**Product**
A floor-mounted six-axis industrial robot arm for heavy machine tending.

**Who needs it**
- Integrators who build cells around casting machines, presses and large machine tools. They bolt the arm to their own stand and fit their own gripper.
- They now lift heavy hot parts with cranes, slowly and with people close by.

**Load and motion**
- Payload 205 kg, centred up to 300 mm in front of the tool face and 100 mm off its centre line.
- Reach 2.75 m from the base's turning axis to the wrist centre.
- Base turn at least ±150°, forearm roll at least ±250°.
- Speed at least 80°/s on the three main axes and 120°/s on the wrist axes.
- Repeatability ±0.1 mm at the tool face.

**Fit**
- Tool face to ISO 9409-1, 160 mm circle, M12.
- The stand has eight M24 bolts, two on each side of a square, 428 mm from the centre and 460 mm apart.
- Fixed foot within 1.4 × 1.1 m, plugs removed.
- Installed mass at most 2,100 kg, for the customers' hall cranes.
- 400 V drives stand in a separate cabinet; their cables arrive at the rear of the foot.
- One sensor cable and two switched air lines must reach the wrist.

**Environment and safety**
- Coolant, dust and spray: motors, gearboxes, wrist and electronics to IP67.
- Fixed stops on the three main axes must catch an overrun at full speed and load.
- With motor power off, one person beside the arm can free any single axis.

**Business**
- 1,000 a year.
- Works cost €30,000, without the cabinet.
- The maker is a foundry with a machine shop. It has no gear grinder, and its lathes are short.

**Design reasoning**

**What 205 kg at 2.75 m asks of each axis**

I set the shoulder 320 mm ahead of the turning axis, with a 1,280 mm lower arm and a forearm whose wrist centre lies 1,160 mm from the elbow. With the lower arm leaning 85° the wrist centre reaches 320 + 1,275 + 1,160 = 2,755 mm.

The load's centre is then 2.94 m from the shoulder, so the load alone asks 205 × 9.81 × 2.94 = 5.9 kN m there, before the arm's own weight. At the elbow it asks 205 × 9.81 × 1.66 = 3.3 kN m. Axes 4 and 5 see 205 × 9.81 × 0.51 = 1.03 kN m and axis 6 sees 0.2 kN m.

Axis 1 lifts nothing but swings everything. Stretched out, the load has 205 × 3.26² = 2,180 kg m², and the arm roughly as much again. A peak of 7.8 kN m brings that to 80°/s in about 0.8 s.

**Holding the arm up without a second motor**

A 28 Nm servo through a 270:1 reducer gives 28 × 270 × 0.85 = 6.4 kN m. The load alone nearly uses that up, so the shoulder needs help.

- A counterweight 0.7 m behind the shoulder would need about 1,200 kg to give 8.2 kN m, which breaks the mass limit.
- A gas strut with a 63.5 mm rod would need 16 MPa for the same force, and it weakens as it leaks.
- Coil springs need neither. Three fit inside each other in one iron can.

The can swings on trunnions behind the shoulder and pulls an eye 160 mm from the axis. With the arm upright the pull passes through the axis and does nothing; it gains leverage as the arm leans, as gravity does. At 85° it gives 52 kN × 0.158 m = 8.2 kN m. I estimate that at most 6.1 kN m is left to the drive, still to be tested.

The springs see about 640 MPa at full stroke, too much for plain wire over many cycles. They are shot-peened and preset by a supplier; their fatigue life isn't worked out yet.

**One arm beside the frame**

A forked lower arm would need a second bearing at each end, bored in line. I use a single box of ductile iron with 12 mm walls, screwed straight to the reducers of axes 2 and 3, whose own bearings carry the tilt. That is up to 11.4 kN m at the shoulder, against about 15 kN m for this reducer class. The rating must be confirmed with the supplier.

Motor 3 sits at the elbow. Driving the elbow from below through a rod would take weight off the arm, but adds sealed pivots and stops the elbow from folding far back. Motor 3 gives 27 × 217 × 0.85 = 5.0 kN m, rated at 4.9.

**A wrist built from spur gears**

Motors at the elbow could drive the wrist through nested shafts and bevel gears. These would fill the tube that the cables need. I put motor 5 in the wrist and motor 6 behind the tool flange. Their 21.5 kg costs the elbow only 0.2 kN m.

Axes 1, 2, 3 and 6 have bought cycloidal reducers. The cost aim decides axes 4 and 5: the shop can hob spur wheels, so I make two trains instead of buying two more reducers. Ratios of 63 and 66.6 with 21 Nm motors give 1.25 kN m each.

Spur gears bring play. Each idler runs in two bushes bored 0.2 mm off centre and tied together by a flat bar. With the cover on, the outer bush is turned until the last mesh has 0.02 mm at its tightest place. On axis 5 that is 0.02 / 92 × 200 = 0.04 mm at the tool face, and all three stages together give 0.09 mm. The ten gears of these axes are case-hardened 16MnCr5 and have their flanks ground outside, since the shop can't.

The last wheel of axis 5 drives the tilting head through three 12 mm dowels on an 84 mm circle. At the 3.2 kN m peak each carries 25 kN, or 225 MPa in shear. The listed ISO 2338 pins are unhardened and must give way to hardened ISO 8734 ones.

**Shapes for this foundry and these lathes**

At 1,000 a year patterns pay off, and welded boxes would need many pieces and long fixturing. Eleven different pieces are sand-cast ductile iron, with 4 mm of stock on machined faces. Aluminium would bend more than twice as far at the same section.

Ribbed and domed covers are A356 from gravity dies, with 2 to 3° of draft. Flat covers and brackets are laser-cut steel. The forearm tube is too long for the lathes, so it is two castings joined at a flange.

The feet take twelve M24 bolts into a 38 mm floor plate, 940 mm square, which carries the stand's own hole pattern 42 mm from its edge.

**Cables, air and coolant**

The harness rises through a tube of 101.6 mm bore in the hollow reducer of axis 1. There it lies loose in a slack braid, so that each wire twists by itself. It loops past the shoulder and elbow in clamps and runs through the forearm tube. The leads of motor 6 cross axis 5 in a coil that opens and closes.

The tool's hose winds round the forearm as it rolls. A spring-loaded slider with 280 mm of stroke, in a box above the elbow, pays it out and draws it back.

Motors and reducers seal with O-rings, shafts with lip seals, and the cable entries of board compartment and forearm with potted glands. Gaskets are squeezed by about a fifth. The two gear covers hold bearings, so they seat metal to metal with sealant.

**When an axis runs away**

Axis 1 meets an unhardened steel pin that bends and is replaced. At 110°/s it must take 4,360 × 1.92² / 2 = 8.0 kJ, for which it has still to be sized. Axes 2 and 3 press polyurethane blocks against cast abutments. I estimate 3.8 kJ in 50 mm for axis 2 leaning forward and 0.9 kJ in 27 mm for axis 3. Backward, axis 2 has only 15 mm before the arm lies on the balancer. Its rear stop must take the same large block as the front one and catch the arm about 10° sooner (44 mm more stroke at a radius of 252 mm, 9 mm of it in reserve), which cuts the backward lean from 65° to 55°.

**Building and servicing it**

Base, frame and reducer 1 come first, then the shoulder drive and lower arm. The balancer is closed in a press. Three jack screws in its end plate set the eye for its pin, then come out. The elbow follows, with its gears set. The harness is drawn through before the bench-built wrist closes the tube. Each gearbox has fill and drain plugs, and ground pins through reamed holes set the zero of axes 1 to 5.

**Check against the brief**

- Payload at full reach: to be tested. Axis 2 has about 5% in hand. At the elbow the forearm's weight uses roughly all of the 1.6 kN m that the load leaves, so long holds at full stretch may overheat motor 3. That weight must be summed; above 4.9 kN m in all, a larger motor is needed.
- Reach: met, 2,755 mm.
- Base turn and forearm roll: travel met, ±170° and ±300°; cable life to be tested. At these ends the cables twist about 220° a metre in the base and 300 / 0.955 = 314° a metre in the forearm, where 180° is usual. Even ±250° gives 250 / 0.955 = 262°, so both places need dearer cables, each rated for its own twist.
- Speed: to be tested. The drives are laid out for 90°/s and 140°/s or more, but lifting 6.1 kN m at 90°/s takes 11.3 kW from a 5.5 kW motor, possible only briefly. The mean load of a work cycle must settle the size of motor 2.
- Repeatability: to be tested, after the other axes' play is summed too.
- Tool face and stand: met, with eleven M12 on a 160 mm circle, and eight holes 428 mm from the centre, 460 mm apart.
- Foot: met, 1.23 × 0.94 m.
- Mass: met, against 2,100 kg. The budget is 1,692 kg; the pieces as drawn come to an estimated 1,840 kg.
- Supply at the rear: met, by sockets on the tail's rear face.
- Tool lines: they reach the wrist, but their life is to be tested. The hose bends on 82 to 96 mm, where 116 mm is usual. The leads of motor 6 bend on 17 mm instead of 25 mm. The hose must shrink from 58 mm outside to 58 × 82 / 116 = 41 mm, and the leads need a route with 25 mm bends, still to be worked out.
- IP67: to be tested by a leak test. The hollows of base and lower arm stay open and hold no electronics. The valve island hangs outside and must be ordered to IP67.
- Stops: missed for axis 2 backward; axis 1's pin has still to be sized, and then all the stops are to be tested.
- Freeing an axis: met, with six guarded buttons on the frame, as long as the 24 V supply is on. A mains failure would leave a trapped person pinned, so the cabinet must back the buttons' own 24 V feed, and no other brake feed, with a battery. Any freed axis but axis 1 can drop or swing under its load; a warning to prop it must go by the buttons.
- Cost: not costed. Prices and shop hours must be summed against €30,000 and 1,000 arms a year. The hobbed wrist gears, iron castings and die-cast covers serve it.

None of the changes asked for above is made yet, and I won't release the arm without them.

design.py (build123d, millimetres) builds the pieces and their assembly, and ends with product, the parts list, where each made piece names the folder of its shop programs. Its other words: bodies: what moves as one, the first standing still; joins: how the copies of a body hold; joints: a tree, each at 0 in the pose drawn; loops: pins that close a linkage; couples: gears, screws, belts and cables; springs: their two ends; order: each copy with the way it comes from, and how far; show: about six seconds of the product at work; stands: false if it is held, hung or bolted down; mounted: what a wall, door or bench holds; yearly: how many are made in a year; spec: the ratings, loads, sizes and flows of such a product; drives: what moves each axis; tools: tool points with their payload; harnesses: wires and cables with their ends, holds and runs, cut to length; tolerances: datums, sizes and fits that matter, by piece. Part 1 of 5:

FILE: design.py
"""Six-axis industrial robot: 205 kg payload, 2.75 m reach, spring balancer and dress pack."""

import functools
import math
from typing import NamedTuple

from build123d import *


# In each link x points forward, y to the robot's left and z up, with all axes at their zero marks.
X, Y, Z = Vector(1, 0, 0), Vector(0, 1, 0), Vector(0, 0, 1)
ORIGIN = Vector(0, 0, 0)
CUT = Mode.SUBTRACT

# ---------------------------------------------------------------- Axes
SHOULDER = Vector(320, 0, 780)
ARM_LENGTH, TUBE_OFFSET, FOREARM, FLANGE_REACH = 1280, 200, 1142.5, 200
POSE = {1: 136, 2: 20, 3: 24, 4: 0, 5: -40, 6: 0}
GAUGE_D = 8  # with an axis at zero, one ground pin passes through both its links; axis 6 takes a key in two notches
RANGE = {1: (-170, 170), 2: (-65, 85), 3: (-180, 70), 4: (-300, 300), 5: (-120, 120), 6: (-360, 360)}

# ---------------------------------------------------------------- Fits and stock
STOCK, DIE_STOCK = 4, 2  # on machined faces of sand castings and of gravity die castings
LEAD = 0.8  # lead-in chamfer
PLAY, PRESS, DRIVE = 0.06, 0.04, 0.08  # on a shaft's diameter: spigots, press fits, bushes and tubes driven in
SHRINK = 0.00185  # of the diameter, for wheels that are shrunk on over their key
N7 = -0.04  # on the bore for a bearing's outer ring
SLIDE = 0.02  # play of a bearing's ring or a pin that goes home by hand
EDGE_BREAK = 0.4  # on cut edges that a hand meets; where a machined face runs out into a casting's skin, most are broken by hand and drawn square
CLEARANCE = {3: 3.4, 4: 4.5, 5: 5.5, 6: 6.6, 8: 9, 10: 11, 12: 13.5, 16: 17.5, 20: 22, 24: 28}
PITCH = {3: 0.5, 4: 0.7, 5: 0.8, 6: 1, 8: 1.25, 10: 1.5, 12: 1.75, 16: 2, 20: 2.5, 24: 3}
KEYS = {17: (5, 5, 18, 3), 32: (8, 7, 18, 4), 50: (10, 8, 25, 5)}  # up to a shaft's diameter
THIN, THICK, HEAVY = 3.04, 6.35, 12.7  # sheet: 11 gauge, 1/4 and 1/2 inch
SHIM_T = 0.46  # nominal; the fitter picks the thickness that preloads the pair of bearings
GASKET_T, GASKET_GAP, FILM_T, FILM_GAP = 2, 1.6, 0.8, 0.65  # gaskets under sheet covers and under cast covers, free and squeezed

# ---------------------------------------------------------------- Floor plate and base
PLATE_SIZE, PLATE_T, PLATE_CORNER = 940, 38.1, 70
PAD_SPAN, PAD_T = (130, 396), HEAVY  # a square pad lies under each foot
DRUM_R, LEDGE_Z, WELL_R = 370, 165, 255
FOOT_REACH, FOOT_FROM, FOOT_T, ANCHOR_R = 384, 168, 45, 424
TAIL_END, TAIL_HALF, TAIL_Z, TAIL_CORNER = -720, 170, 159, 26  # connector box
STOP_AT = Vector(0, 362, LEDGE_Z)
CARRIER_1_Z, CASE_1_Z = 100, 172  # faces that reducer 1 is screwed to

# ---------------------------------------------------------------- Gears: module, teeth of pinion and wheel, the pinion's shift
STAGE_1 = (3, 19, 101, 0)
STAGE_4A, STAGE_4B = (1.5, 13, 117, 0.4), (3, 13, 91, 0.4)
STAGE_5A, STAGE_5B, STAGE_5C = (1.5, 16, 76, 0.3), (2.5, 14, 64, 0.4), (4, 15, 46, 0.3)
# The meshes of axes 4 and 5 are set in turn from the output, with the covers on: each idler by turning its setting bush, then the motor by sliding it on its pad.
# After hardening their flanks are ground on a gear grinder, about the ground journal or bore, to ISO 1328 grade 4 (run-out under 0.018), the pinions crowned by 0.008.
# That is done out of house; the shop's routes hob them to the ground size
BACKLASH = {STAGE_1: 0.2, STAGE_4A: 0.06, STAGE_4B: 0.02, STAGE_5A: 0.06, STAGE_5B: 0.04, STAGE_5C: 0.02}  # of a mesh, at its tightest place
THROW, MOTOR_FLOAT = 0.2, 0.5  # of an idler's two bushes; play of the spigots of motors 4 and 5
BUSH_D, BUSH_PLAY, BUSH_FLOOR, BUSH_H = 64, 0.02, 5, 21
COLLAR_D, COLLAR_T, COLLAR_BACK, COLLAR_CIRCLE, COLLAR_SWING = 90, 6, 12, 77, 30  # setting bush: its collar, from there to its bearing, its screws, degrees each way
TIE, TIE_BORE, TIE_SOCKET = (9.525, 6.35), 13, 7  # the flat bar that runs through an idler from bush to bush
REDUCTION = {1: 35.61, 2: 270, 3: 217, 6: 101}


def centres(stage):
    return stage[0] * (stage[1] + stage[2]) / 2


def thinning(stage):
    return BACKLASH[stage] / 2


def polar(r, angle, u=X, v=Y):
    return (u * math.cos(math.radians(angle)) + v * math.sin(math.radians(angle))) * r


# ---------------------------------------------------------------- Frame
DISC_R, DECK_Z = 306, 300
BARREL_R, BARREL_Y, FRAME_WALL = 245, (-5, 138), 16
CASE_2_Y, CARRIER_2_Y = 35, -40
SPINE_Y = (6, 42)
GAUGE_1, GAUGE_2, GAUGE_3 = polar(282, -22.5), polar(258, 43, X, Z), polar(189, -75, X, Z)  # from their axes
GAUGE_EAR = [(-23, -24, 4), (16, -14, 12), (16, 14, 12), (-23, 24, 4)]  # about its hole
MOTOR_1_ANGLE = 105
MOTOR_1_AT = polar(centres(STAGE_1), MOTOR_1_ANGLE) + Z * 312
MOTOR_2_AT = SHOULDER + Y * 168
MOTOR_2_TURN = 25
HATCH, HATCH_Y = [(72, 322), (270, 322), (428, 545), (72, 545)], 190  # room for the boards

# ---------------------------------------------------------------- Balancer
TRUNNION = Vector(-365, -190, 632)
CRANK = 160  # axis 2 to the eye
NEUTRAL = math.degrees(math.atan2(SHOULDER.Z - TRUNNION.Z, SHOULDER.X - TRUNNION.X))
EYE = polar(-CRANK, NEUTRAL, X, Z) + Y * TRUNNION.Y
TO_EYE = SHOULDER + EYE.rotate(Axis.Y, POSE[2]) - TRUNNION
CAN_R, CAN_WALL, CAN_X, CAN_FLANGE_R, NOSE_X = 176, 10, (-150, 396), 202, 416
YOKE_IN, YOKE_OUT, PAD_X = 192, 246, 45
# A strut ties the outer horn to the turntable. At 52 kN its pad gives 0.25 and the inner one 0.08, a trunnion lies 0.7 mrad askew in its bush, and the cradle bears 60 MPa.
STRUT_ROWS = [  # from the trunnions' middle: z, rear, front, right, left
    (112, 110, 162, -241, -205), (40, 110, 222, -241, -203), (-40, 110, 268, -241, -199), (-115, 100, 250, -236, -184), (-185, 84, 238, -208, -142),
    (-250, 76, 262, -164, -100), (-320, 80, 315, -112, -56), (-390, 84, 366, -60, -8), (-455, 88, 384, -12, 38)]

# ---------------------------------------------------------------- Lower arm
HUB_R, HUB_END, TOP_R, TOP_END, ARM_WALL = 195, -258, 146, -290, 12
CASE_3_Y, CARRIER_3_Y = -122, -190
ARM_TOP = Z * ARM_LENGTH
ARM_ROWS = [  # z, rear, front, left, right, chamfer on the right
    (30, -172, 184, -48, -312, 30), (150, -122, 192, -54, -324, 46), (280, -88, 196, -70, -338, 58), (480, -114, 184, -100, -362, 66),
    (700, -164, 160, -154, -390, 70), (900, -180, 148, -186, -406, 72), (1100, -164, 148, -198, -416, 72), (1280, -142, 142, -200, -420, 70)]

# ---------------------------------------------------------------- Elbow housing and tube
TUBE = Z * TUBE_OFFSET
ELBOW_R, BODY_HALF, BODY_Z, BODY_FRONT = 170, 112, (100, 318), 235
MOTOR_3_AT = Y * -18
CASE_FRONT, CASE_JOINT, COVER_BACK, CAP_BACK, CAP_R = -130, -226, -256, -338, 92
IDLER_4_ANGLE, MOTOR_4_ANGLE = -28, 21
IDLER_4 = TUBE + polar(centres(STAGE_4B), IDLER_4_ANGLE, Y, Z)
MOTOR_4 = IDLER_4 + polar(centres(STAGE_4A), MOTOR_4_ANGLE, Y, Z)
GEAR_CASE = [(0, TUBE_OFFSET, 156), (56, 66, 66), (160, 72, 80), (274, 104, 62), (244, 172, 84)]  # circles (y, z, radius) that its outline wraps
TUBE_FLANGE_R, TUBE_R, TUBE_JOINT = 120, 88, 265

# ---------------------------------------------------------------- Wrist, about the wrist centre
WRIST_BACK, CHEEK_R, FORK_HALF, THROAT = -480, 115, 88, -182
WRIST_Y, WRIST_COVERS, COVER_TAIL = (-125, 154), (-175, 230), -402
GAUGE_5 = X * 86
TILT_HALF, TILT_R, TILT_BACK, NOSE_R, CASE_6_X, CARRIER_6_X = 85, 88, -70, 98, 142, 172

# ---------------------------------------------------------------- Dress pack
BOX_Z, BOX_Y, BOX_R, BOX_X, BOX_DEEP, BOX_WALL, BOX_RIM = 376, 125, 190, (-240, 380), 44, 3, 20  # hose box: underside, centre line, radius, centre and mouth

# ---------------------------------------------------------------- Where the links stand
F0 = Pos(0, 0, PLATE_T + PAD_T) * Rot(0, 0, -90)
F1 = F0 * Rot(0, 0, POSE[1])
F2 = F1 * Pos(SHOULDER) * Rot(0, POSE[2], 0)
F3 = F2 * Pos(ARM_TOP) * Rot(0, POSE[3], 0)
F4 = F3 * Pos(FOREARM, 0, TUBE_OFFSET) * Rot(POSE[4], 0, 0)
F5 = F4 * Rot(0, POSE[5], 0)
F6 = F5 * Rot(POSE[6], 0, 0)
YOKE = Pos(TRUNNION) * Rot(0, -NEUTRAL, 0)
F_CAN = F1 * Pos(TRUNNION) * Rot(0, -math.degrees(math.atan2(TO_EYE.Z, TO_EYE.X)), 0)
F_ROD = F_CAN * Pos(TO_EYE.length, 0, 0)


# ================================================================ Sketches and features
def on(at=ORIGIN, way=Z, turn=0):
    """The plane through a point that faces a way."""
    across = Y if abs(way.X) > 0.9 else (X - way * way.X).normalized()
    return Plane(Vector(at), x_dir=across.rotate(Axis(ORIGIN, way), turn), z_dir=way)


def side(y):
    """Sketch plane (x, z); it faces the robot's right."""
    return Plane.XZ.offset(-y)


def front(x):
    """Sketch plane (y, z); it faces forward."""
    return Plane.YZ.offset(x)


def level(z):
    return Plane.XY.offset(z)


def point(frame, at=ORIGIN):
    return (frame * Pos(Vector(at))).position


def heading(frame, way):
    return point(frame, way) - point(frame)


def ring(d, count, at=ORIGIN, way=Z, first=0):
    """Points on a pitch circle: so many evenly spaced, or at a list of angles."""
    angles = count if isinstance(count, list) else [first + 360 * k / count for k in range(count)]
    return [on(at, way).from_local_coords(polar(d / 2, a)) for a in angles]


def rectangle(u0, u1, v0, v1, r=0):
    return [(u0, v0, r), (u1, v0, r), (u1, v1, r), (u0, v1, r)]


def outline(corners, plane=Plane.XY, r=0):
    """A closed sketch through corners (u, v) or (u, v, radius); a single one is the centre of a circle."""
    if len(corners) == 1:
        with BuildSketch(plane) as disc:
            with Locations(tuple(corners[0][:2])):
                Circle(corners[0][2])
        return disc.sketch
    bends = []
    for before, corner, after in zip([corners[-1], *corners], corners, [*corners[1:], corners[0]]):
        p, radius = Vector(corner[:2]), corner[2] if len(corner) > 2 else r
        a, b = (Vector(before[:2]) - p).normalized(), (Vector(after[:2]) - p).normalized()
        half = math.radians(a.get_angle(b)) / 2
        back = radius / math.tan(half)
        bends.append((p + a * back, p + (a + b).normalized() * (radius / math.sin(half) - radius), p + b * back) if radius else (p,))
    return joined(bends, plane)


def wraps(circles):
    """Where a belt meets each circle (u, v, radius), listed anticlockwise, and how far round it goes."""
    normals = [math.degrees(math.atan2(b[1] - a[1], b[0] - a[0]) - math.acos((a[2] - b[2]) / math.dist(a[:2], b[:2]))) for a, b in zip(circles, [*circles[1:], circles[0]])]
    return [(start, (end - start) % 360) for start, end in zip([normals[-1], *normals], normals)]


def wrapped(circles, plane=Plane.XY, grow=0):
    """A closed sketch like a belt round circles."""
    return joined([[Vector(u, v) + polar(r + grow, start + sweep * k / 2) for k in range(3)] for (u, v, r), (start, sweep) in zip(circles, wraps(circles))], plane)


def wrapped_corners(circles, grow):
    """The same belt as a list of rounded corners."""
    if len(circles) == 1:
        return [(*circles[0][:2], circles[0][2] + grow)]
    corners = []
    for (u, v, r), (start, sweep) in zip(circles, wraps(circles)):
        count = math.ceil(sweep / 120)
        for k in range(count):
            p = Vector(u, v) + polar((r + grow) / math.cos(math.radians(sweep / count / 2)), start + sweep * (k + 0.5) / count)
            corners.append((p.X, p.Y, r + grow - 0.1))
    return corners


def joined(bends, plane):
    with BuildSketch(plane) as sketch:
        with BuildLine():
            for bend, following in zip(bends, [*bends[1:], bends[0]]):
                if len(bend) == 3:
                    ThreePointArc(*bend)
                if (following[0] - bend[-1]).length > 1e-6:
                    Line(bend[-1], following[0])
        make_face()
    return sketch.sketch


def turned(profile, at=ORIGIN, way=Z, mode=Mode.ADD):
    """Revolves a profile of (radius, height) or (radius, height, corner radius) about the line through a point."""
    across = on(at, way).x_dir
    return revolve(outline(profile, Plane(Vector(at), x_dir=across, z_dir=across.cross(way))), Axis(at, way), mode=mode)


def sleeve(bore, outside, z0, z1, lead=0.0):
    """The profile of a ring or pin, with its edges broken by lead."""
    a, b = bore / 2, outside / 2
    rim = [(b - lead, z0), (b, z0 + lead), (b, z1 - lead), (b - lead, z1)] if lead else [(b, z0), (b, z1)]
    return [*rim, *([(a + lead, z1), (a, z1 - lead), (a, z0 + lead), (a + lead, z0)] if lead and bore else [(a, z1), (a, z0)])]


def pad(sketch, amount, far=0, near=0, draft=0, mode=Mode.ADD):
    """Extrudes a sketch, with draft, and rounds the edges of its far and near ends."""
    face = sketch.faces()[0]
    way = face.normal_at() * math.copysign(1, amount)
    with BuildPart() as lump:
        if draft:
            add(Solid.extrude_taper(face if amount > 0 else -face, way * abs(amount), draft))
        else:
            extrude(sketch, abs(amount), dir=way)
        for radius, end in ((far, -1), (near, 0)):
            if radius:
                fillet(lump.faces().filter_by(Axis(ORIGIN, way)).sort_by(Axis(ORIGIN, way))[end].edges(), radius)
    return add(lump.part, mode=mode)


class Seat(NamedTuple):
    """A machined round face between d and inner. With a wall it is the floor of a bore d; a negative wall is a spigot of the inner diameter."""
    name: str
    at: Vector
    way: Vector
    d: float
    inner: float
    wall: float = 0

    def cutters(self):
        r, high = self.d / 2, abs(self.wall)
        if self.wall > 0:
            profile = [(0, 0), (r, 0), (r, high - LEAD), (r + LEAD, high), (r + LEAD, high + 0.5), (0, high + 0.5)]
        elif self.wall < 0:
            profile = [(self.inner / 2, 0), (r, 0), (r, high + 1), (self.inner / 2 - LEAD - 1, high + 1), (self.inner / 2, high - LEAD)]
        else:
            profile = sleeve(self.inner, self.d, 0, STOCK + 1)
        return [on(self.at, self.way) * lathed(tuple(profile))]


class Land(NamedTuple):
    """A machined flat face, within a rectangle about a point."""
    name: str
    at: Vector
    way: Vector
    size: tuple

    def cutters(self):
        return [on(self.at, self.way) * Solid.make_box(*self.size, STOCK + 1, Plane((-self.size[0] / 2, -self.size[1] / 2, 0)))]


class Bevel(NamedTuple):
    """A chamfer round the rear of a sole at z = 0, and forward along both its sides."""
    name: str
    rear: float
    fore: float
    half: float
    corner: float
    way: Vector = -Z

    def sketch(self, grow, z=0):
        return outline([(self.fore, self.half + grow), *[(self.rear - grow, sign * (self.half + grow), self.corner + grow) for sign in (1, -1)], (self.fore, -self.half - grow)], level(z))

    def cutters(self):
        with BuildPart() as wedge:
            extrude(self.sketch(2 * LEAD), 2 * LEAD, dir=Z)
            loft([self.sketch(-LEAD), self.sketch(LEAD, 2 * LEAD)], ruled=True, mode=CUT)
        return [wedge.part]


class Holes(NamedTuple):
    """Holes from points against the way: "through", "blind", "tap", "ream", "spot" for a counterbore, or "duct", which ends in the drill's point."""
    kind: str
    points: list
    way: Vector
    d: float
    depth: float
    fine: float = 0

    @property
    def pitch(self):
        return self.fine or PITCH[self.d]

    @property
    def drilled(self):
        """Diameter and depth of the drill that goes first."""
        return {"tap": lambda: (round(self.d - self.pitch + 0.01, 1), self.depth + 2 * self.pitch), "ream": lambda: (self.d - 0.2, self.depth),
                "through": lambda: (self.d, self.depth + 0.5)}.get(self.kind, lambda: (self.d, self.depth))()

    def cutters(self):
        core, deep = self.drilled
        wall = [(self.d / 2, -self.depth), (core / 2, -self.depth), (core / 2, -deep)] if self.kind == "tap" else [(self.d / 2, -deep)]
        cutter = lathed(((0, 0.5), (self.d / 2, 0.5), *wall, (0, -deep - 0.3 * core * (self.kind == "duct"))))
        return [on(p, self.way) * cutter for p in self.points]


class Screws(NamedTuple):
    """Socket screws. The points lie where the thread begins; the heads stand a grip further along the way."""
    d: int
    length: int
    grip: float
    points: list
    way: Vector

    def tapped(self, depth=0):
        return Holes("tap", self.points, self.way, self.d, depth or math.ceil(self.length - self.grip + 1.5 * PITCH[self.d]))

    def heads(self, lift=0):
        return [p + self.way * (self.grip + lift) for p in self.points]

    def through(self, lift=0):
        return Holes("through", self.heads(lift), self.way, CLEARANCE[self.d], self.grip + lift)

    def spotted(self, d, depth):
        return Holes("spot", self.heads(depth), self.way, d, depth)


class Dowels(NamedTuple):
    """Dowel pins, half on each side of a joint. Where a spigot or a round dowel at the pivot locates it, the other pin is a diamond pin, which sets only the angle."""
    d: int
    length: int
    points: list
    way: Vector
    pivot: Vector = None

    def reamed(self, sign=1):
        return Holes("ream", self.points, self.way * sign, self.d, self.length / 2 + 1)


def seen_from(plane, feature):
    """Holes of a link, in the coordinates of the piece that lies on the plane."""
    return feature._replace(points=[plane.to_local_coords(p) for p in feature.points], way=Z * round(feature.way.dot(plane.z_dir)))


class Key(NamedTuple):
    """A parallel key DIN 6885 A on the +x side of a shaft along z."""
    shaft: float
    z: float
    way: Vector = X

    @property
    def size(self):
        """Width, height, length, and depth in the shaft."""
        return next(size for most, size in KEYS.items() if self.shaft <= most)

    @property
    def floor(self):
        return Plane((self.shaft / 2 - self.size[3], 0, self.z), x_dir=Z, z_dir=X)

    def cutters(self):
        return [self.floor * make_key(self.size[0], self.size[3] + 1, self.size[2])]


class Notch(NamedTuple):
    """A round-ended notch for the gauge key, about the middle of its floor."""
    at: Vector
    way: Vector
    along: Vector
    length: float
    depth: float

    @property
    def size(self):
        return GAUGE_D, GAUGE_D, self.length, self.depth

    @property
    def floor(self):
        return Plane(self.at, x_dir=self.along, z_dir=self.way)

    def cutters(self):
        return [self.floor * make_key(GAUGE_D, self.depth + 1, self.length)]


class Slots(NamedTuple):
    """Curved slots about z, through which screws pass; each reaches so many degrees to both sides."""
    points: list
    way: Vector
    d: float
    depth: float
    swing: float

    def cutters(self):
        with BuildPart() as slots:
            for p in self.points:
                with BuildSketch(level(p.Z)):
                    SlotArc(Edge.make_three_point_arc(*[Vector(p.X, p.Y).rotate(Axis.Z, k * self.swing) for k in (-1, 0, 1)]), self.d)
                extrude(amount=self.depth, dir=-self.way)
        return [slots.part]


class Keyway(NamedTuple):
    """The way for a key through a hub."""
    key: Key
    z0: float
    z1: float

    @property
    def reach(self):
        return self.key.floor.origin.X + self.key.size[1] + 0.3

    def cutters(self):
        return [Solid.make_box(self.reach, self.key.size[0], self.z1 - self.z0, Plane((0, -self.key.size[0] / 2, self.z0)))]


def make_key(width, height, length):
    with BuildPart() as key:
        with BuildSketch():
            SlotOverall(length, width)
        extrude(amount=height)
    return key.part


@functools.cache
def lathed(profile):
    with BuildPart() as piece:
        turned(list(profile))
    return piece.part


def machine(features):
    """Cuts seats, lands and holes."""
    add([solid for feature in features for cutter in feature.cutters() for solid in cutter.solids()], mode=CUT)


def cored(features):
    """Adds to a casting's room the cores of its larger bores, which leave the stock."""
    for seat in features:
        if isinstance(seat, Seat) and seat.wall > 0 and seat.d >= 40:
            turned(sleeve(0, seat.d - 2 * STOCK, STOCK if seat.inner < seat.d else -2, seat.wall + STOCK + 2), seat.at, seat.way)


def flank(stage, wheel, steps=4):
    """Points up the involute on the +y side of the gap that lies on +x, and the radius of the root."""
    module, teeth, shift, angle = stage[0], stage[1 + wheel], stage[3] * (1 - 2 * wheel), math.radians(20)
    pitch = module * teeth / 2
    base, root, tip = pitch * math.cos(angle), pitch + (shift - 1.25) * module, pitch + (shift + 1.05) * module
    low, at_base = max(base, root + 0.3 * module), (math.pi / 2 - 2 * shift * math.tan(angle) + thinning(stage) / module) / teeth - math.tan(angle) + angle
    rolls = [math.acos(min(base / (low + (tip - low) * (k / steps) ** 1.5), 1)) for k in range(steps + 1)]
    return [polar(base / math.cos(roll), math.degrees(at_base + math.tan(roll) - roll)) for roll in rolls], root


def tooth_gaps(stage, wheel, z0, z1):
    """Cuts the involute teeth of a stage's pinion or wheel; one tooth stands on +x."""
    module, teeth, (rising, root) = stage[0], stage[1 + wheel], flank(stage, wheel)
    gap = [[Vector(p.X, -p.Y) for p in rising[::-1]], *[[Vector(root, hand * (rising[0].Y - 0.17 * module))] for hand in (-1, 1)], rising]
    bends = [[p.rotate(Axis.Z, (k + 0.5) * 360 / teeth) for p in bend] for k in range(teeth) for bend in gap]
    flanks = [edge for bend, following in zip(bends, [*bends[1:], bends[0]]) for edge in (*([Edge.make_spline(bend)] if len(bend) > 1 else []), Edge.make_line(bend[-1], following[0]))]
    extrude(Pos(0, 0, z0) * Face(Wire.make_circle(rising[-1].length + module), [Wire(flanks)]), z1 - z0, dir=Z, clean=False, mode=CUT)


def tip_r(stage, wheel):
    return stage[0] * (stage[1 + wheel] / 2 + 1 + stage[3] * (1 - 2 * wheel))


class Sheet(NamedTuple):
    """A sheet piece. Its outer face lies on the plane; corners are measured along that face, over sharp edges.
    Bends, the outermost first: (0 for u or 1 for v, where, the side that folds, angle)."""
    plane: Plane
    t: float
    corners: list
    holes: list = ()
    bends: list = ()
    windows: list = ()
    broken: tuple = ()  # on a piece too large to tumble, the faces whose edge is broken: 0 on the plane, 1 away from it


def fold(sheet):
    """The blank, its bends with an inner radius of 1.5 thicknesses, and its holes."""
    with BuildPart() as piece:
        extrude(outline(sheet.corners), sheet.t, dir=Z)
        for face in sheet.broken:
            chamfer(piece.faces().sort_by(Axis.Z)[-face].edges(), EDGE_BREAK)
        for window in sheet.windows:
            extrude(outline(window), sheet.t, dir=Z, mode=CUT)
        for across, where, sign, angle in sheet.bends:
            out, outer = (X, Y)[across] * sign, 2.5 * sheet.t
            edge, back = (X, Y)[across] * where, outer * math.tan(math.radians(angle / 2))
            flange = split(piece.part, Plane(edge + out * back, z_dir=out), mode=Mode.PRIVATE)
            split(bisect_by=Plane(edge - out * back, z_dir=-out))
            revolve(piece.faces().sort_by(Axis(ORIGIN, out))[-1], Axis(edge - out * back + Z * outer, out.cross(Z)), angle)
            add(flange.rotate(Axis(edge, out.cross(Z)), angle))
    with BuildPart() as placed_piece:
        add(sheet.plane * piece.part)
        machine(sheet.holes)
    return placed_piece.part


# ================================================================ Bought units and their faces
class Motor(NamedTuple):
    """An AC servo with brake and resolver. Its flange face is z = 0, and its shaft points to -z."""
    rating: str
    side: int
    length: int
    spigot: int
    circle: int
    screw: tuple
    shaft: int
    shank: tuple
    kg: float
    sockets: str
    socket_z: int
    play: float = PLAY

    def key(self, sign=1, flange=0):
        """The key deep in the shaft's bore; a pinion's z runs the other way."""
        return Key(self.shank[0], flange + sign * (self.shank[1] - MOTOR_NOSE - 12))

    def screws(self, at, way, turn=0):
        return Screws(*self.screw, ring(self.circle, 4, at, way, turn + 45), way)

    def cover_screws(self):
        return Screws(5, 12, 5, ring(self.side - 16, 7 if self.side > 150 else 4, Z * self.length), Z)

    def mouths(self):
        """Mouth and way out of the power socket, then of the signal socket."""
        apart, stand, shift, out = {"straight": (22, 20, 0, X), "angled": (22, 20, 24, Z), "reversed": (22, 20, -24, -Z), "inner": (13, 6, 0, Z), "leads": (13, 5, 0, X)}[self.sockets]
        return [(Vector(self.side / 2 + stand, y, self.socket_z + shift), out) for y in (apart, -apart)]


MOTOR_NOSE = 12
MOTORS = {
    "Main motor": Motor("5.5 kW 28 Nm", 180, 265, 160, 215, (12, 35, 18), 45, (28, 45), 26, "reversed", 235),
    "Motor 3": Motor("4.5 kW 27 Nm", 180, 195, 160, 215, (12, 35, 18), 45, (28, 45), 22, "straight", 168),
    "Motor 4": Motor("3 kW 21 Nm", 142, 201, 80, 165, (10, 30, 14), 40, (24, 35), 14, "angled", 130, MOTOR_FLOAT),
    "Motor 5": Motor("2.5 kW 21 Nm", 142, 201, 80, 165, (10, 25, 14), 40, (24, 35), 14, "inner", 195, MOTOR_FLOAT),
    "Motor 6": Motor("1.8 kW 8 Nm", 110, 180, 90, 125, (8, 25, 12), 25, (14, 28), 7.5, "leads", 84)}


class Reducer(NamedTuple):
    """A cycloidal reducer. Its output face is z = 0, and its input lies toward +z."""
    title: str
    carrier: int
    case: int
    flange: tuple  # diameter, from, to
    length: int
    hollow: int
    case_holes: tuple  # thread, length, circle, count
    carrier_holes: tuple  # thread, length, grip, circle, angles
    crank: tuple  # radius of their circle, journal, spur wheel
    spur: tuple
    kg: float

    def case_screws(self, at=ORIGIN, way=Z):
        d, length, circle, count = self.case_holes
        return Screws(d, length, self.flange[2] - self.flange[1], ring(circle, count, at + way * self.flange[2], way, 180 / count), -way)

    def carrier_screws(self, at=ORIGIN, way=Z):
        return Screws(*self.carrier_holes[:3], ring(*self.carrier_holes[3:], at, way), -way)

    def dowel(self, at=ORIGIN, way=Z):
        circle, angles = self.carrier_holes[3:]
        return Dowels(8, 20, ring(circle, [(angles[0] + angles[-1]) / 2 + 180], at, way), way, at)


REDUCERS = {
    1: Reducer("hollow cycloidal reducer, RV-320C class", 400, 440, (486, 40, 72), 116, 136, (12, 55, 463, 24), (16, 55, 28, 350, [197 + 19.2 * k for k in range(18)]), (140, 40, 103), (120, 136), 92),
    2: Reducer("cycloidal reducer, RV-700 class, 7 kN m, tilting moment 15 kN m", 300, 353, (395, 40, 75), 130, 50, (12, 55, 374, 24), (16, 55, 30, 250, [200 + 17.4 * k for k in range(18)]), (75, 38, 107), (137, 153), 100),
    3: Reducer("cycloidal reducer, RV-500 class", 240, 276, (325, 38, 68), 112, 46, (12, 55, 302, 24), (16, 55, 28, 200, [108 + 21.6 * k for k in range(16)]), (62, 32, 83), (117, 132), 56),
    6: Reducer("cycloidal reducer, RV-80 class", 128, 156, (189, 14, 30), 56, 24, (8, 30, 174, 12), (10, 25, 9, 76, [36 + 36 * k for k in range(9)]), (33, 18, 45), (59, 67), 9.3)}
REDUCER_AT = {1: (Z * CARRIER_1_Z, Z), 2: (Y * CARRIER_2_Y, Y), 3: (Y * CARRIER_3_Y, Y), 6: (X * CARRIER_6_X, -X)}

BEARINGS = {  # bore, outside, width, grams
    "Bearing 61826": ("deep groove ball bearing 61826", 130, 165, 18, 930), "Bearing 22210": ("spherical roller bearing 22210", 50, 90, 23, 630),
    "Bearing 32928": ("taper roller bearing 32928", 140, 190, 32, 2550), "Bearing 32924": ("taper roller bearing 32924", 120, 165, 29, 1800),
    "Bearing 30205": ("taper roller bearing 30205", 25, 52, 16.25, 150), "Bearing CRB11020": ("crossed roller bearing CRB 11020, full complement, preloaded", 110, 160, 20, 1560),
    "Bearing 61920": ("deep groove ball bearing 61920-2RS", 100, 140, 20, 830)}
IDLER_BEARING_T = BEARINGS["Bearing 30205"][3]
SEALS = [(110, 130, 12), (160, 190, 15), (60, 80, 8), (120, 140, 7.5), (100, 120, 7.5), (50, 68, 8), (63.5, 76, 8)]
WASHERS = {"Washer M24": (25, 44, 4), "Washer M16": (17, 30, 3), "Washer M5": (5.3, 10, 1), "Washer M6": (6.4, 12, 1.6), "Washer M8": (8.4, 16, 1.6), "Seal washer M8": (8.7, 14, 1)}
SEAL_LEAD = (3, 5.5)  # the cone that leads a shaft into its lip seal, ISO 6194: off the radius, and along it


class Clip(NamedTuple):
    """A rubber-lined pipe clip on a face: its bore, the foot of its loop, the face's normal, and the cable's way."""
    bore: int
    at: Vector
    way: Vector
    along: Vector

    @property
    def plane(self):
        return Plane(self.at, x_dir=self.along, z_dir=self.way)

    @property
    def centre(self):
        return self.at + self.way * (self.bore / 2 + 3)

    @property
    def screw(self):
        return Screws(8, 16, 3, [self.plane.from_local_coords((0, self.bore / 2 + 15))], self.way)


class Clamp(NamedTuple):
    """A block clamp on a wall, screwed from behind: its bores (offset, diameter) lie a height above the wall."""
    kind: str
    at: Vector
    way: Vector
    along: Vector
    wall: float
    sealed: bool = False

    @property
    def plane(self):
        return Plane(self.at, x_dir=self.along, z_dir=self.way)

    def centre(self, k=0):
        return self.plane.from_local_coords((0, CLAMPS[self.kind][3][k][0], CLAMPS[self.kind][1]))

    @property
    def screws(self):
        apart = CLAMPS[self.kind][2] / 2
        return Screws(8, 16 if self.wall < 8 else 35, self.wall + self.sealed * WASHERS["Seal washer M8"][2], [self.plane.from_local_coords((0, y)) for y in (apart, -apart)], -self.way)


RISER_D, ARM_D, BOARDS_D, WRIST_D, MOTOR_D, LEADS_D, TOOL_D, HOSE_D = 25, 20, 18, 14, 12, 10, 14, 58  # bundles
CLAMPS = {"Twin clamp": (92, 24, 76, [(13, ARM_D), (-17, TOOL_D)]), "Tube clamp": (52, 44, 36, [(0, WRIST_D)]),
          "Hose clamp": (98, 38, 80, [(0, HOSE_D)]), "Hose guide": (110, 43, 86, [(0, HOSE_D + 6)])}  # width, height, screws apart, bores


def oil_holes(points, way, depth):
    return Holes("tap", points, way, 16, depth, 1.5)  # DIN 906 M16 x 1.5: the taper plug seals in its thread


def grease_holes(at, way, depth):
    return [Holes("tap", [at], way, 8, 8, 1), Holes("through", [at], way, 4, depth)]  # DIN 71412 M8 x 1


def gauge_hole(at, way, depth):
    return Holes("ream", [at], way, GAUGE_D, depth)


def bush_seat(floor, way, depth, throw):
    """The bore for an idler's bush; at the middle of its setting the bush's throw points across the line of centres."""
    return Seat("Eccentric seat", floor - throw * THROW, way, BUSH_D, 0, depth)


class Damper(NamedTuple):
    """A polyurethane block of 95 Shore A; its screws' heads lie deeper than it is ever crushed."""
    name: str
    span: float
    width: float
    length: float
    screws_at: tuple

    def screws(self, plane=Plane.XY):
        return Screws(8, 25, DAMPER_FLOOR + WASHERS["Washer M8"][2], [plane.from_local_coords((x, 0)) for x in self.screws_at], plane.z_dir)

    def wells(self):
        return [Holes(kind, [Vector(x, 0, z) for x in self.screws_at], Z, d, z - floor)
                for kind, d, z, floor in (("blind", DAMPER_WELL, self.length, DAMPER_FLOOR), ("through", CLEARANCE[8], DAMPER_FLOOR, 0))]


class Stop(NamedTuple):
    """A damper that the other link's lug presses against a cast abutment. They meet with the lug's middle at the angle; the sign is the way that the damper faces."""
    damper: Damper
    centre: Vector
    radius: float
    angle: float
    sign: int
    lug_half: float = 0

    @property
    def seat(self):
        """The plane under the damper: x points away from the axis, z toward the lug."""
        out, way = (polar(1, self.angle + self.sign * turn, X, Z) for turn in (0, 90))
        return Plane(self.centre + out * self.radius - way * (self.lug_half + self.damper.length), x_dir=out, z_dir=way)

    def tapped(self):
        return self.damper.screws(self.seat).tapped()


def abutment(stops, y):
    """The sketch of the boss between two dampers."""
    corners = [stop.seat.from_local_coords((end * stop.sign * (stop.damper.span / 2 + 2), 0)) for stop in stops for end in (1, -1)]
    return outline([(p.X, p.Z) for p in corners], side(y), 3)


# At full speed and load, axis 2 brings 3.8 kJ and axis 3 0.9 kJ. The dampers take that in about 50 and 27 mm, with 210 and 75 kN at the end.
# Backward, axis 2 has only 15 mm of stroke before the arm lies on the balancer, and takes the small damper.
DAMPER, SMALL_DAMPER = Damper("Damper", 84, 42, 80, (-22, 22)), Damper("Small damper", 60, 34, 50, (0,))
DAMPER_FLOOR, DAMPER_WELL, DAMPER_CORNER = 7, 17, 6
OVERRUN, LUG_ANGLE, LUG_HALF, STOP_2_Y, STOP_3_Y = 1, 33, 31, -29, -177
STOPS_2 = [Stop(SMALL_DAMPER, SHOULDER + Y * STOP_2_Y, 238, -110, -1), Stop(DAMPER, SHOULDER + Y * STOP_2_Y, 252, -51, 1)]
STOPS_3 = [Stop(SMALL_DAMPER, ARM_TOP + Y * STOP_3_Y, 200, LUG_ANGLE - limit - sign * OVERRUN, sign, LUG_HALF) for sign, limit in zip((-1, 1), RANGE[3])]


# ================================================================ Floor plate and base
ANCHORS = Screws(24, 90, FOOT_T + 4, ring(2 * ANCHOR_R, [45 + 90 * k + a for k in range(4) for a in (-9, 0, 9)]), Z)
REAR_COVER_SCREWS = Screws(6, 16, THIN + GASKET_GAP, [Vector(x, y, TAIL_Z) for x in (-690, -544, -398) for y in (-138, 138)], Z)
REAR_OPENING = rectangle(-674, -414, -122, 122, 20)
PANEL_AT = Vector(TAIL_END - 3, 0, 82)
PANEL_SCREWS = Screws(6, 20, THICK + GASKET_GAP, [PANEL_AT + Vector(0, y, z) for y in (-122, 0, 122) for z in (-50, 50)], -X)
POWER_SOCKET, SIGNAL_SOCKET, TOOL_SOCKET, AIR_SOCKET = (PANEL_AT + Vector(-THICK - GASKET_GAP, y, z) for y, z in ((0, 0), (82, 0), (-82, 16), (-82, -22)))
POWER_SCREWS = Screws(4, 10, 5, [POWER_SOCKET + Vector(0, y, z) for y in (-46, 46) for z in (-18, 18)], -X)
EARTH_SCREW = Screws(8, 16, 5, [Vector(-600, 100, 22)], Z)
STUD_COLLAR, LUG_T = 6, 1
EARTH_STACK = [EARTH_SCREW.points[0] + Z * (STUD_COLLAR + k * LUG_T) for k in range(3)]  # two ring lugs, then washer and lock nut
BASE_CLIP = Clip(RISER_D, Vector(-432, 0, 30), Z, X)  # under the rear cover
DRAIN_WAY, DRAIN_Z, DRAIN_D = polar(1, sum(REDUCERS[1].carrier_holes[4][1:3]) / 2), 89, 12  # oil leaves through carrier 1, between two of its screws
DRAIN_PORT, DRAIN_STEP_R = DRAIN_WAY * REDUCERS[1].carrier_holes[3] / 2, 270
BASE_PLUG = oil_holes([DRAIN_WAY * (DRUM_R - 3) + Z * DRAIN_Z], DRAIN_WAY, 16)
DRAIN_HOLES = [*[Holes("duct", [DRAIN_WAY * r0 + Z * DRAIN_Z], DRAIN_WAY, d, r0 - r1) for d, r0, r1 in ((DRAIN_D + 2, DRUM_R - 3, DRAIN_STEP_R), (DRAIN_D, DRAIN_STEP_R, DRAIN_PORT.length - 6))],
               Holes("blind", [DRAIN_PORT + Z * CARRIER_1_Z], Z, DRAIN_D - 2, CARRIER_1_Z - DRAIN_Z), BASE_PLUG]
CARRIER_1_SCREWS = REDUCERS[1].carrier_screws(*REDUCER_AT[1])
LEDGE_HOLES = Holes("tap", ring(668, [a for a in range(0, 360, 15) if a != 90], Z * LEDGE_Z), Z, 12, 24)  # for extra stops
STOP_SCREW = Holes("tap", [STOP_AT + Vector(0, 38, -21)], Y, 10, 21)  # frees a bent stop pin
BASE_CUTS = [
    Land("Sole", X * -170, -Z, (1140, 840)), Bevel("Sole of the tail", TAIL_END, -FOOT_REACH - 4, TAIL_HALF, TAIL_CORNER), Seat("Screw land", Z * 72, -Z, 392, 308),
    Seat("Reducer seat", Z * CARRIER_1_Z, Z, REDUCERS[1].carrier, 296, 6), Seat("Cable tube seat", Z * 80, Z, 110, 98, 16),
    Seat("Stop boss", STOP_AT + Z * 6, Z, 80, 0), Seat("Stop pin seat", STOP_AT - Z * 48, Z, 40, 0, 54),
    ANCHORS._replace(grip=FOOT_T).spotted(48, 3), Holes("through", ANCHORS.heads(-1), Z, 25, FOOT_T + 7), CARRIER_1_SCREWS.through(), REDUCERS[1].dowel(*REDUCER_AT[1]).reamed(),
    LEDGE_HOLES, STOP_SCREW, REAR_COVER_SCREWS.tapped(17), PANEL_SCREWS.tapped(), EARTH_SCREW._replace(grip=0).spotted(24, 3), EARTH_SCREW.tapped(), BASE_CLIP.screw.tapped(),
    *DRAIN_HOLES, gauge_hole(GAUGE_1 + Z * LEDGE_Z, Z, 14)]


@functools.cache
def base_skin():
    with BuildPart() as foot:
        pad(outline([(FOOT_FROM - 12, FOOT_FROM - 12, 10), (FOOT_REACH, FOOT_FROM, 16), (FOOT_REACH, FOOT_REACH, 80), (FOOT_FROM, FOOT_REACH, 16)], level(-STOCK)), FOOT_T + STOCK + 3, far=6, draft=2)
        low, high = rectangle(FOOT_FROM + 6, FOOT_FROM + 40, 260, FOOT_REACH - 10, 11), rectangle(FOOT_FROM + 10, FOOT_FROM + 36, 265, 304, 10)
        for flip in (1, -1):  # a gusset on each side of the bolts
            loft([outline([(*c[:2][::flip], c[2]) for c in corners], level(z)) for corners, z in ((low, FOOT_T - 4), (high, LEDGE_Z - 10))])
    with BuildPart() as skin:
        turned([(0, -STOCK), (DRUM_R, -STOCK), (DRUM_R - 6, LEDGE_Z, 14), (0, LEDGE_Z)])
        pad(outline(rectangle(TAIL_END, -200, -TAIL_HALF, TAIL_HALF, TAIL_CORNER), level(-STOCK)), TAIL_Z + STOCK, far=10, draft=2)
        pad(outline(rectangle(-134, 134, -61, 61, 12), on(PANEL_AT, X)), 14)
        turned([(0, -STOCK), (42, -STOCK), (36, LEDGE_Z + 6 + STOCK, 3), (0, LEDGE_Z + 6 + STOCK)], Y * STOP_AT.Y)
        with PolarLocations(0, 4):
            add(foot.part)
    return skin.part


@functools.cache
def base_room():
    with BuildPart() as room:
        turned([(0, -10), (DRUM_R - 15, -10), (DRUM_R - 20, 146, 8), (WELL_R + 17, 146, 10), (WELL_R + 14, 75, 12), (196, 75), (192, 68), (158, 68), (154, 75), (0, 75)])
        for angle in (0, 45, 90, 135, 225, 270, 315):  # ribs
            pad(outline([(215, 90), (215, 66), (330, 8), (390, 8), (390, 160), (250, 160)], Plane(polar(7, angle + 90), polar(1, angle), polar(1, angle - 90))), 14, mode=CUT)
        turned([(0, 96), (34, 96, 12), (36, 160), (0, 160)], Y * STOP_AT.Y, mode=CUT)
        pad(outline([(TAIL_END + 19, 10), (-410, 10), (-410, -10, 0), (-300, -10, 0), (-300, 145), (TAIL_END + 19, 145)], side(TAIL_HALF - 18), 8), 2 * TAIL_HALF - 36)
        pad(outline(REAR_OPENING, level(135)), 30)
        pad(outline(rectangle(-110, 110, -40, 40, 12), on(PANEL_AT - X * 6, X)), 40)
        pad(outline(rectangle(-13, 13, -18, 44, 8), BASE_CLIP.plane), -26, near=2, mode=CUT)
        turned([(0, -20), (17, -20), (11, 3), (0, 3)], EARTH_SCREW.points[0], mode=CUT)
        turned(sleeve(0, 30, WELL_R, DRUM_R), Z * DRAIN_Z, DRAIN_WAY, CUT)
        turned([(0, 60), (58, 60), (49, 77), (49, 96), (148, 96), (152, 106), (WELL_R - 2, 106, 8), (WELL_R, LEDGE_Z + 6), (0, LEDGE_Z + 6)])
        cored(BASE_CUTS)
    return room.part


def make_base():
    with BuildPart() as base:
        add(base_skin())
        add(base_room(), mode=CUT)
        machine(BASE_CUTS)
    return base.part


HALF_PLATE = PLATE_SIZE / 2
FLOOR_HOLES = Holes("through", [Vector(HALF_PLATE - 42, y, -PAD_T).rotate(Axis.Z, a) for a in (0, 90, 180, 270) for y in (-230, 230)], Z, CLEARANCE[24], PLATE_T)  # for the stand's bolts
FLOOR_PLATE = Sheet(level(-PAD_T - PLATE_T), PLATE_T, rectangle(-HALF_PLATE, HALF_PLATE, -HALF_PLATE, HALF_PLATE, PLATE_CORNER),
                    [ANCHORS._replace(points=[p - Z * PAD_T for p in ANCHORS.points]).tapped(45), FLOOR_HOLES], windows=[rectangle(60, 280, -200, 200, 60)], broken=(1,))
FOOT_PAD = Sheet(level(-PAD_T), PAD_T, rectangle(*PAD_SPAN, *PAD_SPAN, 8), [Holes("through", ANCHORS.points[:3], Z, CLEARANCE[ANCHORS.d], PAD_T)])
REAR_COVER = Sheet(level(TAIL_Z + GASKET_GAP), THIN, rectangle(-703, -385, -151, 151, 13), [REAR_COVER_SCREWS.through()], broken=(1,))
REAR_GASKET = REAR_COVER._replace(plane=level(TAIL_Z), t=GASKET_T, windows=[REAR_OPENING], broken=())
PANEL_GASKET = Sheet(on(PANEL_AT, -X), GASKET_T, rectangle(-133, 133, -60, 60, 11), [PANEL_SCREWS.through()], windows=[rectangle(-110, 110, -40, 40, 12)])
CONNECTOR_PLATE = Sheet(on(PANEL_AT - X * GASKET_GAP, -X), THICK, PANEL_GASKET.corners, windows=[[(-39, -24, 3), (39, -24, 3), (39, -7, 3), (48, -7, 3), (48, 7, 3), (39, 7, 3), (39, 24, 3), (-39, 24, 3)]],
                        holes=[PANEL_SCREWS.through(), POWER_SCREWS.tapped(8), Holes("through", [SIGNAL_SOCKET, TOOL_SOCKET], -X, 25.4, THICK), Holes("through", [AIR_SOCKET], -X, 16.4, THICK)])
STOP_PIN = [(0, 0), (19, 0), (20 - PLAY / 2, 2), (20 - PLAY / 2, 54.5), (22, 54.5), (22, 176), (19, 180), (0, 180)]  # it stands on the floor of its seat, with its shoulder 0.5 clear
CABLE_TUBE_1 = [(55 - LEAD, 0), (55 + DRIVE / 2, LEAD), (55 + DRIVE / 2, 236 - SEAL_LEAD[1]), (55 - SEAL_LEAD[0], 236), (51.3, 236), (50.8, 235.5), (50.8, LEAD), (50.8 + LEAD, 0)]


def make_floor_plate():
    return fold(FLOOR_PLATE)


def make_foot_pad():
    return fold(FOOT_PAD)


def make_rear_cover():
    return fold(REAR_COVER)


def make_rear_gasket():
    return fold(REAR_GASKET)


def make_connector_plate():
    return fold(CONNECTOR_PLATE)


def make_panel_gasket():
    return fold(PANEL_GASKET)


def make_stop_pin():
    with BuildPart() as pin:
        turned(STOP_PIN)
    return pin.part


def make_cable_tube_1():
    with BuildPart() as tube:
        turned(CABLE_TUBE_1)
    return tube.part


# ================================================================ Frame
COLUMN = [(SHOULDER.X, SHOULDER.Z, BARREL_R), (92, 232, 30), (180, 232, 30)]
HATCH_OPENING = [(92, 342), (260, 342), (389, 525), (92, 525)]
HATCH_SCREWS = Screws(6, 16, THIN + GASKET_GAP, [Vector(x, HATCH_Y, z) for x, z in ((110, 332), (240, 332), (315, 402), (373, 484), (360, 535), (235, 535), (110, 535), (82, 434))], Y)
BLOCK_Y, BLOCK_SCREWS_Z = (YOKE_IN + YOKE_OUT) / 2, 88
YOKE_BACK = heading(YOKE, -X)
BLOCK_SCREWS = Screws(16, 55, 30, [point(YOKE, (PAD_X, y, z)) for y in (-BLOCK_Y, BLOCK_Y) for z in (-BLOCK_SCREWS_Z, BLOCK_SCREWS_Z)], YOKE_BACK)
GUARD_SCREWS = [Screws(8, 16, THIN, [point(YOKE, (x, sign * YOKE_OUT, z)) for x, z in spots], Y * sign) for sign, spots in ((-1, ((128, 36), (72, -62), (116, -56))), (1, ((72, 58), (116, 58))))]
# The harness rises free along axis 1, through the arch, to the riser clip on top of the spine, and comes down again through the other clips
RISER_CLIP, SPINE_CLIP = Clip(RISER_D, Vector(0, SPINE_Y[1] + 16, 850), Y, Z), Clip(ARM_D, Vector(-135, SPINE_Y[1], 745), Y, -Z)
DECK_WAY = polar(1, -22)
ARCH_CLIP, DECK_CLIP, LOOP_CLIP = DECK_CLIPS = [
    Clip(ARM_D, Vector(-76, -20, 376), Z, polar(1, 110)), Clip(ARM_D, Vector(68, -100, 394), Z, DECK_WAY), Clip(ARM_D, Vector(160, -212, 376), Z, polar(1, -68))]
MOTOR_CLIPS = [Clip(MOTOR_D, Vector(-150, SPINE_Y[1] + 10, 470), Y, -Z), Clip(MOTOR_D, Vector(165, BARREL_Y[1] + 50, 640), Y, X)]
FRAME_CLIPS = [RISER_CLIP, SPINE_CLIP, *DECK_CLIPS, *MOTOR_CLIPS]
BOARD_GLAND = Vector(250, BARREL_Y[0], 394)
BOARD_Y, BOARD_T, STANDOFF = BARREL_Y[0] + FRAME_WALL + 12, 1.6, 12
MEASUREMENT_BOARD, BRAKE_BOARD = (Vector(168, BOARD_Y, 480), 130, 76), (Vector(284, BOARD_Y, 482), 84, 70)  # centre, width, height
BATTERY_AT = Vector(140, BOARD_Y - STANDOFF, 385)
BATTERY_SCREWS = Screws(4, 10, 2, [BATTERY_AT + X * x for x in (-33, 33)], Y)
BUTTONS = [Vector(325 - 40 * k, HATCH_Y + GASKET_GAP + THIN, 480) for k in range(6)]  # brake release, axes 1 to 6
GAUGE_1_Z = 230
CASE_1_SCREWS, CASE_2_SCREWS = REDUCERS[1].case_screws(*REDUCER_AT[1]), REDUCERS[2].case_screws(SHOULDER + Y * CARRIER_2_Y, Y)
FRAME_PLUGS = [oil_holes(ring(380, [155, -22], Z * DECK_Z), Z, 24), oil_holes(ring(220, 2, MOTOR_2_AT, Y, MOTOR_2_TURN + 90), Y, 37)]


def board_holes(board):
    return [(x * (board[1] / 2 - 5), y * (board[2] / 2 - 5)) for x in ((-1, 0, 1) if board[1] > 100 else (-1, 1)) for y in (-1, 1)]

def board_plane(board):
    return Plane(board[0], x_dir=-X, z_dir=Y)


BOARD_SCREWS = Screws(3, 6, BOARD_T, [board_plane(b).from_local_coords(p) for b in (MEASUREMENT_BOARD, BRAKE_BOARD) for p in board_holes(b)], Y)
FRAME_TOOLING = [Holes("through", ring(560, [60, 140, 325], Z * CASE_1_Z), -Z, 11, 62), Holes("through", [Vector(x, SPINE_Y[1], 690) for x in (-75, 30)], Y, 11, 40)]  # holes to hold the casting by
FRAME_CUTS = [
    Seat("Reducer 1 face", Z * CASE_1_Z, -Z, 504, 424), Seat("Reducer 1 seat", Z * (CASE_1_Z + 26), -Z, REDUCERS[1].case, 428, 26), Seat("Centre bearing seat", Z * 290, -Z, 165 + SLIDE, 148, 18),
    Seat("Seal seat", Z * 306.5, -Z, 130, 114, 12), Land("Motor 1 pad", MOTOR_1_AT, Z, (194, 194)), Seat("Motor 1 seat", MOTOR_1_AT - Z * 12, Z, 160, 68, 12),
    Seat("Reducer 2 face", SHOULDER + Y * CASE_2_Y, -Y, 403, 339), Seat("Reducer 2 seat", SHOULDER + Y * (CASE_2_Y + 26), -Y, REDUCERS[2].case, 341, 26),
    Seat("Motor 2 face", MOTOR_2_AT, Y, 280, 146), Seat("Motor 2 seat", MOTOR_2_AT - Y * 12, Y, 160, 136, 12),
    *[Land("Trunnion pad", point(YOKE, (PAD_X, y, 0)), YOKE_BACK, (58, 240)) for y in (-BLOCK_Y, BLOCK_Y)],
    Land("Hatch joint", Vector(250, HATCH_Y, 434), Y, (364, 232)), Seat("Gland face", BOARD_GLAND, -Y, 74, 36), Seat("Gland bore", BOARD_GLAND + Y * (FRAME_WALL + 1), -Y, 50.4, 50.4, FRAME_WALL + 1),
    gauge_hole(GAUGE_1 + Z * GAUGE_1_Z, Z, GAUGE_1_Z - CASE_1_Z + 3), gauge_hole(SHOULDER + GAUGE_2 + Y * SPINE_Y[1], Y, SPINE_Y[1] - BARREL_Y[0] + 5),
    CASE_1_SCREWS.tapped(), CASE_2_SCREWS.tapped(), MOTORS["Main motor"].screws(MOTOR_1_AT, Z).tapped(), MOTORS["Main motor"].screws(MOTOR_2_AT, Y, MOTOR_2_TURN).tapped(),
    BLOCK_SCREWS.tapped(), HATCH_SCREWS.tapped(), *map(Stop.tapped, STOPS_2), *[s.tapped() for s in GUARD_SCREWS], *[clip.screw.tapped() for clip in FRAME_CLIPS],
    Holes("tap", [p - Y * STANDOFF for p in BOARD_SCREWS.points], Y, 3, 8), BATTERY_SCREWS.tapped(), *FRAME_PLUGS, *FRAME_TOOLING]


@functools.cache
def frame_skin():
    with BuildPart() as yoke:  # cradle of the balancer, square to its middle position
        pad(outline([(-YOKE_OUT, 124, 14), (-YOKE_OUT, -268, 190), (YOKE_OUT, -268, 190), (YOKE_OUT, 124, 14), (YOKE_IN, 124, 14), (YOKE_IN, -228, 176), (-YOKE_IN, -228, 176), (-YOKE_IN, 124, 14)], front(PAD_X + 4)), 100, far=10, near=3)
        for y in (-BLOCK_Y, BLOCK_Y):
            pad(outline(rectangle(y - 23, y + 23, -112, 116, 10), front(PAD_X - STOCK)), 12)
        loft([outline(rectangle(*row, 12), level(z)) for z, *row in STRUT_ROWS])
        pad(outline([(-150, -236, 14), (-10, -446, 14), (YOKE_OUT - 22, -446, 14), (YOKE_OUT - 22, -170, 14), (120, -236, 30)], front(92)), 36, far=10, near=10)
    with BuildPart() as skin:
        spine = outline([(-160, 215), (120, 215), (120, 880), (20, 790, 120), (-262, 770), (-200, 420)], side(SPINE_Y[1]), 16)
        pad(spine - outline(rectangle(-110, 95, DECK_Z - 50, 640, 50), side(SPINE_Y[1])), SPINE_Y[1] - SPINE_Y[0], far=10, near=10)  # with the arch for the harness
        turned([(0, CASE_1_Z - STOCK), (246, CASE_1_Z - STOCK), (250, CASE_1_Z + 2), (DISC_R, CASE_1_Z + 2, 5), (DISC_R - 2, 220, 24), (240, 230, 16), (234, DECK_Z, 16), (84, DECK_Z, 4), (78, 311, 3), (0, 311)])
        pad(wrapped(COLUMN, side(BARREL_Y[1])), BARREL_Y[1] - BARREL_Y[0], far=6, near=28)
        turned([(0, -50), (225, -50), (132, -3, 10), (130, STOCK, 2), (0, STOCK)], MOTOR_2_AT, Y)
        pad(outline(HATCH, side(HATCH_Y + STOCK), 22), 84 + STOCK, near=2, far=10)
        turned([(0, -2), (36, -2), (34, STOCK), (0, STOCK)], BOARD_GLAND, -Y)
        add(YOKE * yoke.part)
        pad(outline(rectangle(-93, 93, -93, 93, 20), on(MOTOR_1_AT + Z * STOCK)), -46, near=2, far=12)
        pad(outline([(-112, -190, 10), (-22, -384, 16), (22, -384, 16), (112, -190, 10)], level(206)), 86, far=8, near=8)  # stop lug
        for sign in (-1, 1):
            for y0, y1 in ((-366, -312), (-298, -250)):
                pad(outline(rectangle(y0, y1, 234, 278, 12), front(sign * 12)), sign * 130, near=8, mode=CUT)
        for clip, height in (*[(clip, clip.at.Z - 210) for clip in DECK_CLIPS], *zip(MOTOR_CLIPS, (14, 56))):
            pad(outline(rectangle(-13, 13, -16, clip.bore / 2 + 30, 9), clip.plane), -height, near=2)
        pad(outline(rectangle(-90, 14, -16, 44, 12), RISER_CLIP.plane), -30, far=5, near=3)
        pad(abutment(STOPS_2, STOP_2_Y - DAMPER.width / 2), -DAMPER.width - 38, far=2.5, near=2)
        pad(outline(GAUGE_EAR, Plane(SHOULDER + GAUGE_2 + Y * SPINE_Y[1], x_dir=GAUGE_2, z_dir=-Y)), SPINE_Y[1] - BARREL_Y[0] - 1, near=2, far=2)
        turned([(0, -22), (18, -22), (13, 0, 2), (0, 0)], GAUGE_1 + Z * GAUGE_1_Z)
    return skin.part


@functools.cache
def frame_room():
    with BuildPart() as room:
        pad(wrapped(COLUMN, side(BARREL_Y[1] - FRAME_WALL), -FRAME_WALL), BARREL_Y[1] - BARREL_Y[0] - 2 * FRAME_WALL, far=6, near=12)
        split(bisect_by=level(DECK_Z + 4))
        turned([(0, -10), (252, -10), (252, 29), (238, 60), (232, 66), (208, 66), (190, 110), (186, 114), (162, 114), (162, 140), (0, 140)], SHOULDER, Y, CUT)  # pot of reducer 2
        pad(outline(HATCH_OPENING, side(HATCH_Y + 6), 14), 100)
        turned([(0, -11), (208, -11), (206, CASE_2_Y + 1), (204, CASE_2_Y + 3), (201, CASE_2_Y + 3), (200, CASE_2_Y - STOCK), (171, CASE_2_Y - STOCK), (171, 56), (174, 59), (174, 93), (171, 96),
                (138, 96), (135, 99), (135, 132), (132, 135), (70, 135), (70, 178), (0, 178)], SHOULDER, Y)
        turned([(0, CASE_1_Z - 10), (215, CASE_1_Z - 10), (215, 193), (218, 196), (218, 277), (213, 282), (105, 282), (99, 272), (76, 272), (76, 294.5), (58, 294.5), (58, 322), (0, 322)])
        turned([(260, CASE_1_Z - 10), (DISC_R - 14, CASE_1_Z - 10), (DISC_R - 17, 198), (DISC_R - 24, 205), (266, 209), (261, 204)])
        turned(sleeve(0, 64, CASE_1_Z + 2, GAUGE_1_Z), GAUGE_1, mode=CUT)  # the skirt is solid round the gauge hole
        turned(sleeve(0, 72, -78, 0), MOTOR_1_AT)
        cored(FRAME_CUTS)
    return room.part


def make_frame():
    with BuildPart() as frame:
        add(frame_skin())
        add(frame_room(), mode=CUT)
        machine(FRAME_CUTS)
    return frame.part


HATCH_GASKET = Sheet(side(HATCH_Y + GASKET_T), GASKET_T, [(*c, 22) for c in HATCH], [HATCH_SCREWS.through()], windows=[[(*c, 14) for c in HATCH_OPENING]])
HATCH_COVER = HATCH_GASKET._replace(plane=side(HATCH_Y + GASKET_GAP + THIN), t=THIN, holes=[HATCH_SCREWS.through(), Holes("through", BUTTONS, Y, 16.4, THIN)], windows=[], broken=(0,))
WHEEL_1_Z, WHEEL_1_TEETH = 240, (0, 26)
WHEEL_1_SCREWS = Screws(8, 30, 16, ring(156, 6), Z)
WHEEL_1 = [(65, LEAD), (65 + LEAD, 0), (tip_r(STAGE_1, 1) - 1, 0), (tip_r(STAGE_1, 1), 1), (tip_r(STAGE_1, 1), 25), (tip_r(STAGE_1, 1) - 1, 26), (134, 26), (128, 16), (65 + LEAD, 16), (65, 16 - LEAD)]


def pinion_profile(stage, motor, z0, z1):
    """A motor's pinion; z runs out from the motor's flange face, and the shank bottoms in the rotor. A thick shank tapers to the teeth's roots, clear of the hob."""
    r, foot, tip = (MOTORS[motor].shank[0] + PRESS) / 2, MOTOR_NOSE - MOTORS[motor].shank[1], tip_r(stage, 0)
    root = round(tip - 2.25 * stage[0] - 0.07, 1)
    neck = [(r, z0)] if r < root else [(r, MOTOR_NOSE + 1), (root + 0.9, z0 - 12), (root, z0 - 5), (root, z0)]
    return [(0, foot), (r - LEAD, foot), (r, foot + 2 * LEAD), *neck, (tip - 0.5, z0), (tip, z0 + 0.5), (tip, z1 - 0.5), (tip - 0.5, z1), (0, z1)]


PINION_1_TEETH, PINION_4_TEETH, PINION_5_TEETH = (44, 73), (32, 54), (33, 56)
PINION_1 = pinion_profile(STAGE_1, "Main motor", *PINION_1_TEETH)


def buffer_block(damper):
    with BuildPart() as block:
        with BuildSketch():
            RectangleRounded(damper.span, damper.width, DAMPER_CORNER)
        extrude(amount=damper.length)
        machine(damper.wells())
    return block.part


def make_damper():
    return buffer_block(DAMPER)


def make_small_damper():
    return buffer_block(SMALL_DAMPER)


def make_hatch_cover():
    return fold(HATCH_COVER)


def make_hatch_gasket():
    return fold(HATCH_GASKET)


def gear(profile, stage, wheel, teeth, holes=()):
    with BuildPart() as piece:
        turned(profile)
        tooth_gaps(stage, wheel, *teeth)
        if holes:
            machine(holes)
    return piece.part


def make_wheel_1():
    return gear(WHEEL_1, STAGE_1, 1, WHEEL_1_TEETH, [WHEEL_1_SCREWS.through()])


def make_pinion_1():
    return gear(PINION_1, STAGE_1, 0, PINION_1_TEETH, [MOTORS["Main motor"].key(-1)])


def bare_board(board):
    with BuildPart() as laminate:
        with BuildSketch():
            Rectangle(*board[1:])
            with Locations(*board_holes(board)):
                Circle(1.6, mode=CUT)
        extrude(amount=BOARD_T)
    return laminate.part


def make_measurement_board():
    return bare_board(MEASUREMENT_BOARD)


def make_brake_release_board():
    return bare_board(BRAKE_BOARD)
